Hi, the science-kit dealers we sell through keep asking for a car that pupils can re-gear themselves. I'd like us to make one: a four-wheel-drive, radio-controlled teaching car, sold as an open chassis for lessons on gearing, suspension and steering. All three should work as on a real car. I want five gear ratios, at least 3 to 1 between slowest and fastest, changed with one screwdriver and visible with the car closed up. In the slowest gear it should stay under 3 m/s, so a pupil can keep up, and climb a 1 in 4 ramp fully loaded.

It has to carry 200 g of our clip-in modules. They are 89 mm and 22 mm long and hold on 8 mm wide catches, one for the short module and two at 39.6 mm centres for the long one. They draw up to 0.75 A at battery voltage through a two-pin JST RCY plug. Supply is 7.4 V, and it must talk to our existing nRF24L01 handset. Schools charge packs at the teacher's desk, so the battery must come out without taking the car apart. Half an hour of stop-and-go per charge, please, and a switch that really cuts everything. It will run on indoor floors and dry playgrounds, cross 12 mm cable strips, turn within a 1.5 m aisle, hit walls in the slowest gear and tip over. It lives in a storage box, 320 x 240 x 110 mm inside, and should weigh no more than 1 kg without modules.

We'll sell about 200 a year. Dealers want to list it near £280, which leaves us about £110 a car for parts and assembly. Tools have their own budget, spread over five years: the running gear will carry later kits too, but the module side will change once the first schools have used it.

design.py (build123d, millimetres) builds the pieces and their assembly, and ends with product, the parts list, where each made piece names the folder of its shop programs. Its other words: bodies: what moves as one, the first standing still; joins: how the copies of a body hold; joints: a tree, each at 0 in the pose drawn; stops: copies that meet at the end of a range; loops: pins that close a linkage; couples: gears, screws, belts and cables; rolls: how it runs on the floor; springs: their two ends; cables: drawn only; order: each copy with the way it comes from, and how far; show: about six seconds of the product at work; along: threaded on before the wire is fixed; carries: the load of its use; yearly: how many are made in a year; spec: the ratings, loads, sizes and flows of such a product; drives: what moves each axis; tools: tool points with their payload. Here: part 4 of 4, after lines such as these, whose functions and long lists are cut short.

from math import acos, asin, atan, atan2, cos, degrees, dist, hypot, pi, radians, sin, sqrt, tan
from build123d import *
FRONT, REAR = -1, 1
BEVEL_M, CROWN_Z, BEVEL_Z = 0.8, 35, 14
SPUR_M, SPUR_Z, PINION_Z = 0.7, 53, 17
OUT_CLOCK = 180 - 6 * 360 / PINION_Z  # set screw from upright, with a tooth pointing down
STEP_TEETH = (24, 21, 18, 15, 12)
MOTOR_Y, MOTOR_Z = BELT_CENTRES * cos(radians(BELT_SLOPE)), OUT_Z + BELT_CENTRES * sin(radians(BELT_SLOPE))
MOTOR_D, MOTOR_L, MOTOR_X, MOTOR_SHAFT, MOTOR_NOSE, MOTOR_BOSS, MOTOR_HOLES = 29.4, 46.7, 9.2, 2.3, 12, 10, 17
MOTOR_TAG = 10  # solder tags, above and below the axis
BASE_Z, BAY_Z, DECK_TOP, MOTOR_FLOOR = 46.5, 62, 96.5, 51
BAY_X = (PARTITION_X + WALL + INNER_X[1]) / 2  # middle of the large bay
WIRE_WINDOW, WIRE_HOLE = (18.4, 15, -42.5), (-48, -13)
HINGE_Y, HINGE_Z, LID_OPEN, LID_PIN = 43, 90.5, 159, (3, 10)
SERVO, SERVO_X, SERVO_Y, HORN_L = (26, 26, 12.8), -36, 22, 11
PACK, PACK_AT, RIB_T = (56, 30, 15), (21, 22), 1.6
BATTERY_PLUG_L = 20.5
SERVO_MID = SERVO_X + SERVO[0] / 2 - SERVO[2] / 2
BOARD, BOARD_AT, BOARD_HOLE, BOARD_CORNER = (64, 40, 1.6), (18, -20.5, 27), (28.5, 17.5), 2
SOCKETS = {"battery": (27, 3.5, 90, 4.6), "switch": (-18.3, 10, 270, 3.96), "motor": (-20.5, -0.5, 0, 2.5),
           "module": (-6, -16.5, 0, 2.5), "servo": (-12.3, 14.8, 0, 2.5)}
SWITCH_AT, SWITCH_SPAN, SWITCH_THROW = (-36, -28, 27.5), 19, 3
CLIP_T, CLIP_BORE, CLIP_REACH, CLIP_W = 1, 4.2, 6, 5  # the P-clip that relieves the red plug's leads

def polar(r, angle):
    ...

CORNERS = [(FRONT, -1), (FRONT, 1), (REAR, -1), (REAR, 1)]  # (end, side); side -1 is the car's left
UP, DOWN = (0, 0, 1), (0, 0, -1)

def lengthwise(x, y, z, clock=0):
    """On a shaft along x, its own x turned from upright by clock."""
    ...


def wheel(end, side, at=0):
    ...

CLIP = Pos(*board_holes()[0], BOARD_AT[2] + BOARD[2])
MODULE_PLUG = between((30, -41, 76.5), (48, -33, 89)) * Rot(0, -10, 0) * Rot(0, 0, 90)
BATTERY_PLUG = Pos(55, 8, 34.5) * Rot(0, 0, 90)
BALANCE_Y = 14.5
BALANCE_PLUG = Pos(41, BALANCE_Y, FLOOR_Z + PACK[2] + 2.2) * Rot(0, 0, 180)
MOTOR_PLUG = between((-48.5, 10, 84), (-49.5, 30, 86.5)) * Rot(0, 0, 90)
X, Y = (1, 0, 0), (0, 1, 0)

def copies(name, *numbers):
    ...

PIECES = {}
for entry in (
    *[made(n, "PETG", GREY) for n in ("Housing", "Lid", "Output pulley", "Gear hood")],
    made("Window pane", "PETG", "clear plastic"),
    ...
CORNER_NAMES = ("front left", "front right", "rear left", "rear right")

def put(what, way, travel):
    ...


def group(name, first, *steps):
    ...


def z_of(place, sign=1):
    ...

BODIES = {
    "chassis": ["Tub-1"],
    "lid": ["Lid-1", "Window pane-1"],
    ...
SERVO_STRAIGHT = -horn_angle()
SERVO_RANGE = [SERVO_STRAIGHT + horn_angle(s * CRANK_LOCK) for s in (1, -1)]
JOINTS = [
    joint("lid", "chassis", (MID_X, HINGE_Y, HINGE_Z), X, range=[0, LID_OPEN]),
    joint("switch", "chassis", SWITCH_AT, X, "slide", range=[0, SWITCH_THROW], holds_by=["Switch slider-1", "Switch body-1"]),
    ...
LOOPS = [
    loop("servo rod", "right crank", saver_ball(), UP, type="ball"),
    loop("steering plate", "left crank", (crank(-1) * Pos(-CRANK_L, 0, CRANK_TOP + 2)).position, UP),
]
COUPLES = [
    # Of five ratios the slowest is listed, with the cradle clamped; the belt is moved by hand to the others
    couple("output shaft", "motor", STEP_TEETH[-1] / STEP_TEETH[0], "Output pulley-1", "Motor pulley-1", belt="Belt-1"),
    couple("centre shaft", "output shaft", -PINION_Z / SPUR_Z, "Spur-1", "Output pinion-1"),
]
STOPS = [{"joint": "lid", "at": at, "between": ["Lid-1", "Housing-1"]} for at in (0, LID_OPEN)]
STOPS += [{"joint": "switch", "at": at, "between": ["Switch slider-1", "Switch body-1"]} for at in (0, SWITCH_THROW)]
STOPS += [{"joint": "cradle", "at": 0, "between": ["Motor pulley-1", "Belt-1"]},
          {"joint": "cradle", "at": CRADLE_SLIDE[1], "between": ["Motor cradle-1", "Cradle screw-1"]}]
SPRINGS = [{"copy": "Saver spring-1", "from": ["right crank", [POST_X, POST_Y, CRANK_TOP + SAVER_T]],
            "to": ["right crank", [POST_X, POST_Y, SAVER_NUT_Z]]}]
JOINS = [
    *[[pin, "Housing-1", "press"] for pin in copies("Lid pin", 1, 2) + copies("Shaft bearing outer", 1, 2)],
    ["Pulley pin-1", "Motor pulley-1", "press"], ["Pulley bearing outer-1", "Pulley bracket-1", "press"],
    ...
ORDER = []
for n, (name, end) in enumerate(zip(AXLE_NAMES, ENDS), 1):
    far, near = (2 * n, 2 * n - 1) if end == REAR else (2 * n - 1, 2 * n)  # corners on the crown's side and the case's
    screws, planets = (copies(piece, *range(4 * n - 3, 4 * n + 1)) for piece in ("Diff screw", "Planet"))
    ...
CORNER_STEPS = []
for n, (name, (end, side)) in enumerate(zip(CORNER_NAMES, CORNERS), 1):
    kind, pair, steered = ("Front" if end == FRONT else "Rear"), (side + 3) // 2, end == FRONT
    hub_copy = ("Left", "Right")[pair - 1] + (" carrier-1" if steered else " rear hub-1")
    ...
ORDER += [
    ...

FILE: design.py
    # The endless belt is round both pulleys before the bracket shuts it in. One arm lowers the cradle, the other the output
    # pulley, into saddles that hold it in line for its shaft. To change the belt the shaft is drawn, and the housing stays on
    group("housing", "Housing-1",
          {"put": ["Shaft bearing inner-1", "Shaft bearing outer-1"], "path": [[6, 0, 0], [0, 0, 40]]},
          {"put": ["Shaft bearing inner-2", "Shaft bearing outer-2"], "path": [[-6, 0, 0], [0, 0, 40]]},
          put(copies("Cradle nut", 1, 2), DOWN, 6), put("@cradle", UP, 50), put(copies("Cradle washer", 1, 2), UP, 45),
          put("Output shaft-1", X, 60),
          put("Pulley set screw-1", lengthwise(0, 0, 0, OUT_CLOCK).x_axis.direction, 12), put("Output pinion-1", X, 32),
          put("Pinion set screw-1", lengthwise(0, 0, 0, OUT_CLOCK).x_axis.direction, 8),
          put("Gear hood-1", UP, 45), put(copies("Hood screw", 1, 2), X, 12),
          {"put": ["@lid"], "path": [[0, -3, 0], [0, 0, 30]]}, put("Lid pin-1", (-1, 0, 0), 12), put("Lid pin-2", X, 12),
          put(copies("Cradle screw", 1, 2), UP, 55)),
    # The chassis
    {"put": ["Tub-1"]},
    put(["Switch body-1", "Switch slider-1"], UP, 30), put(copies("Screw", 6, 7), UP, 30),
    put("Board-1", UP, 30), put("Lead clip-1", UP, 30), put("Clip screw-1", UP, 30), put(copies("Screw", 3, 4, 5), UP, 25),
    put("Battery pad-1", X, 6), put("Battery pad-2", Y, 6),
    put(copies("Steering post", 1, 2), UP, 30), put(copies("Post screw", 1, 2), DOWN, 10),
    put(["Steering crank-1"], UP, 30), put("@saver", UP, 30), put("@plate", UP, 25), put(copies("Shoulder screw", 21, 22), UP, 25),
    put("@servo", UP, 30), put(copies("Mount screw", 1, 2), DOWN, 12),
    put("@drive line", UP, 45), put(copies("Case screw", *range(3, 9)), UP, 50),
    *CORNER_STEPS,
    put(copies("Track rod", 1, 2), UP, 30),
    put("Deck-1", UP, 25), put(copies("Case screw", 1, 2), UP, 50), put(copies("Post screw", 3, 4), UP, 12),
    # The housing goes on whole; its four screws open the way to board and servo
    put("@housing", UP, 30), put(copies("Housing screw", 1, 2) + copies("Floor screw", 1, 2), UP, 55),
    # The battery goes in last, from the side, and comes out that way to be charged
    put("Battery plug-1", Y, 45), put("Battery-1", Y, 45), put("Balance plug-1", Y, 45),
    put("@door", Y, 30), put("Door screw-1", DOWN, 8),
    put("Motor plug-1", UP, 25), put("Module plug-1", UP, 30),
]
for n, (name, corner) in enumerate(zip(CORNER_NAMES, CORNERS), 1):
    ORDER += [put(what, z_of(wheel(*corner)), 40) for what in (f"@{name} wheel", *BODIES[f"{name} wheel"][-2:])]


def lead(colour, *points, d=1.7, first=None, last=None):
    """A wire through points on the chassis, or (body, point) pairs, leaving and arriving along first and last."""
    bodies, places = zip(*[p if isinstance(p[0], str) else ("chassis", p) for p in points])
    places = [Vector(p) for p in places]
    runs = [(b - a).normalized() for a, b in zip(places, places[1:])]
    ways = [Vector(first or runs[0]), *[a + b for a, b in zip(runs, runs[1:])], Vector(last or runs[-1])]
    return {"d": d, "finish": f"{colour} plastic",
            "through": [[body, list(p), list(way.normalized())] for body, p, way in zip(bodies, places, ways)]}


def socket_pin(name, pin, rise=0):
    x, y, heading, pitch = SOCKETS[name]
    dx, dy = polar(pin * pitch, radians(heading))
    return BOARD_AT[0] + x + dx, BOARD_AT[1] + y + dy, BOARD_AT[2] + BOARD[2] + rise


def from_socket(name, pin, colour, *points, **more):
    return lead(colour, socket_pin(name, pin), socket_pin(name, pin, 6), *points, **more)


def plug_end(plug, x, side):
    return tuple((plug * Pos(x, side * 1.25, 0)).position)


def in_clip(side):
    """Where a lead enters and leaves the P-clip."""
    return [tuple((CLIP * Pos(CLIP_REACH + side, s * 3, CLIP_BORE / 2 + CLIP_T)).position) for s in (1, -1)]


def motor_tag(side):
    return "cradle", (MOTOR_X - MOTOR_L - 4, MOTOR_Y + 1.4, MOTOR_Z + side * MOTOR_TAG)


# Rails. 7.4 V, 4.3 A at most: the 2S pack, by an XT30 plug, through the board's 5 A fuse and the slide switch (JST VH, 10 A),
#   on 0.5 mm2 wire. The switch is the stop: it cuts everything. The pack is taken out and charged on a balance charger.
#   Motor, 2.7 A: a DRV8874 bridge (4.5 to 37 V, 0.2 ohm), which limits the current, caps the motor at 5 V and brakes; 0.33 mm2 by JST XH and SM, 3 A.
#   Modules, 0.75 A: the red plug, on 0.33 mm2, behind a resettable fuse and a diode that lets nothing feed back.
# 5 V, 0.8 A: an AP63205 step-down converter, for the servo (three-wire lead; its potentiometer is the only position sensor).
# 3.3 V, 0.03 A: MCP1703A, for the ATtiny84 and the nRF24L01 radio.
MODULE_WAY, MOTOR_WAY = tuple(MODULE_PLUG.x_axis.direction), tuple(MOTOR_PLUG.x_axis.direction)
PACK_END, BACK = PACK_AT[0] + PACK[0] / 2, (-1, 0, 0)
SPLICES = ((-42.5, -7, 81), (-48, -1, 89)), ((-49, -4, 79), (-42.5, 9, 89))  # ends of the black and the red sleeve


def battery_pole(end, side):
    return tuple((BATTERY_PLUG * Pos(end * BATTERY_PLUG_L, 0, side * 2.5)).position)


CABLES = [
    # The board's battery leads are slack enough for the plug to follow the pack out of its door
    from_socket("battery", 0, "red", (39, -17.5, 41), (26, -17.5, 42), (20, -11.5, 41), (26, -5.5, 38.5), (47, -5.5, 37.5), (54, 0, 37),
                battery_pole(0, 1), d=2, last=Y),
    from_socket("battery", 1, "black", (40, -14.5, 38), (26, -16.5, 37), (19, -11, 34.5), (26, -5, 33), (47, -5.5, 33), (54, 0, 32),
                battery_pole(0, -1), d=2, last=Y),
    *[lead(colour, battery_pole(1, side), (53.5, 33, z), (PACK_END, 34.5, z), d=2, first=Y, last=BACK)
      for colour, side, z in (("red", 1, 35), ("black", -1, 31))],
    *[lead(colour, (PACK_END, BALANCE_Y + 1.5 * k, 36.8), (PACK_END + 2, BALANCE_Y + 1.5 * k, 39), (47, BALANCE_Y + 2 * k, 41.2),
           tuple((BALANCE_PLUG * Pos(0, -2.5 * k, 0)).position), d=1.1, first=X, last=BACK)
      for k, colour in ((-1, "red"), (0, "white"), (1, "black"))],
    *[lead("red", socket_pin("switch", k), socket_pin("switch", k, 3), (-16, socket_pin("switch", k)[1], 32), *way,
           (SWITCH_AT[0] + 6 * k - 3, SWITCH_AT[1], SWITCH_AT[2] + 9), d=2, last=DOWN)
      for k, way in enumerate((((-29, -13, 34), (-38, -23, 41.5)), ((-25, -17, 34.5), (-31.5, -24, 41))))],
    # The motor's leads rise into its bay, loop beside it, and are spliced under shrink sleeves to the black plug's clear tails
    from_socket("motor", 0, "black", (-8, -21, 39.5), (-20, -19, 39), (-39, -16, 38), (-47.5, -15.5, 48), (-39, -16, 58), (-2, -16, 62),
                (8, -13, 72), (0, -9, 83), (-18, -4, 84), (-33, 0, 83), (-41, 8, 80), (-44, 7, 72), (-41, -4, 69), (-39.5, -11, 74),
                SPLICES[0][0]),
    from_socket("motor", 1, "red", (-10, -18.5, 37.5), (-21, -15, 38.5), (-39, -12.5, 38), (-47.5, -12, 48), (-39, -12, 58), (-8, -12, 62),
                (1, -10, 70), (-7, -7, 80), (-23, -1.5, 82), (-34, 4, 83), (-41.5, 12.5, 80), (-46.5, 10, 70), (-50, -2, 66), (-51, -9, 72),
                SPLICES[1][0]),
    *[lead(colour, *ends, d=2.8) for colour, ends in zip(("black", "red"), SPLICES)],
    lead("#d8b49a", SPLICES[0][1], (-50.5, 2.5, 91.5), (-53, 4, 87), (-53, 2, 81), (-51.5, 5.5, 80), plug_end(MOTOR_PLUG, 0, 1),
         d=1.4, last=MOTOR_WAY),
    lead("#d8b49a", SPLICES[1][1], (-42.3, 12.5, 92), (-45.5, 12, 92.3), (-47.5, 6.5, 89), (-47.3, 5, 85), plug_end(MOTOR_PLUG, 0, -1),
         d=1.4, last=MOTOR_WAY),
    lead("black", plug_end(MOTOR_PLUG, 20, 1), (-49, 36.5, 92), ("lid", (-42, 40.5, 99.5)), ("lid", (-20, 40.5, 100)), (-9, 37, 94.5),
         (-6.5, 37.5, 87), (-12, 41.5, 82), (-26, 42, 81), (-39, 41, 76), (-42, 39, 65), motor_tag(-1), first=MOTOR_WAY, last=(0, -1, 0)),
    lead("red", plug_end(MOTOR_PLUG, 20, -1), (-45.5, 36, 91.5), ("lid", (-35, 41, 98)), ("lid", (-20, 44, 98.5)), (-12.5, 37, 93),
         (-20, 34.5, 88), (-33, 34.5, 87.5), (-40.5, 35, 84), motor_tag(1), first=MOTOR_WAY, last=(0, -1, 0)),
    from_socket("module", 0, "red", (7.5, -31, 39), (1, -26.5, 36), (-3, -30, 32.3), *in_clip(1), (-2, -47, 34), (5, -49, 39),
                (11, -44, 46), (11.5, -39, 54), (9.8, -37, 62), (3.5, -35.5, 68), (-0.7, -42.5, 74), (3.2, -53, 80), (11, -56.5, 81),
                (20, -51, 77.5), plug_end(MODULE_PLUG, 0, -1), last=MODULE_WAY),
    from_socket("module", 1, "black", (9.5, -29, 40), (1, -24, 36.5), (-5, -29, 32.3), *in_clip(-1), (-3.5, -48.5, 34), (5.5, -51.2, 38.5),
                (13, -45.5, 45.5), (14, -39, 54), (12, -36.5, 62.5), (4, -31, 67.5), (-1, -38, 73), (3.5, -49, 80), (11, -53, 82),
                (20, -47.5, 78.5), plug_end(MODULE_PLUG, 0, 1), last=MODULE_WAY),
    *[from_socket("servo", k, colour, (7 + 2 * k, -12, 42), (10 + 1.2 * k, -29 - k, 44), (4, -34 - 1.2 * k, 43), (-2 - 1.2 * k, -28, 42),
                  (-4 - 1.2 * k, -12, 41), (-9, -2 - 1.2 * k, 34), (SERVO_MID + SERVO[0] / 2, -0.5 - 1.2 * k, 33), d=1.1, last=(-1, 0, 0))
      for k, colour in enumerate(("yellow", "red", "brown"))],
]

WHEEL_TURN = 360 * STEP_TEETH[0] / STEP_TEETH[-1] * SPUR_Z / PINION_Z * CROWN_Z / BEVEL_Z  # degrees of the motor


def scene(seconds, steer=SERVO_STRAIGHT, bump=(0, 0), steady=False, **more):
    arms = {f"{name} arm": bump[end == REAR] for name, (end, _) in zip(CORNER_NAMES, CORNERS)}
    return {"move": {"servo": steer, **arms, **more}, "seconds": seconds, "steady": steady}


product = {
    "name": "STEM remote control car chassis",
    "yearly": 200,  # pilot lots for schools
    "pieces": PIECES, "bodies": BODIES, "joins": JOINS, "joints": JOINTS, "stops": STOPS, "loops": LOOPS,
    "couples": COUPLES, "springs": SPRINGS, "cables": CABLES, "order": ORDER,
    "drives": [
        {"joint": "motor", "by": ["Motor can-1", "Motor rotor-1"], "rated": 0.015, "peak": 0.017, "speed": 39100},
        {"joint": "servo", "by": ["Servo case-1", "Servo horn-1"], "rated": 0.1, "peak": 0.2, "speed": 500},
    ],
    "tools": [{"on": "Housing-1", "at": [BAY_X, WIRE_WINDOW[2], BAY_Z], "payload_kg": 0.2}],  # modules and decorations
    "carries": [{"on": ["Housing-1"], "newtons": 2}],
    "rolls": {"along": [-1, 0, 0], "driven_by": "rear left wheel",
              "wheels": [[f"{name} wheel", BODIES[f"{name} wheel"][4]] for name in CORNER_NAMES[2:]]},
    "show": [scene(1, SERVO_RANGE[1], switch=SWITCH_THROW), scene(0.6), scene(2.4, steady=True, motor=WHEEL_TURN),
             scene(0.4, bump=(12, 0)), scene(0.4, bump=(0, 12)), scene(0.3), scene(1, lid=LID_OPEN)],
    "spec": {"grams": 890, "volts": 7.4},
}
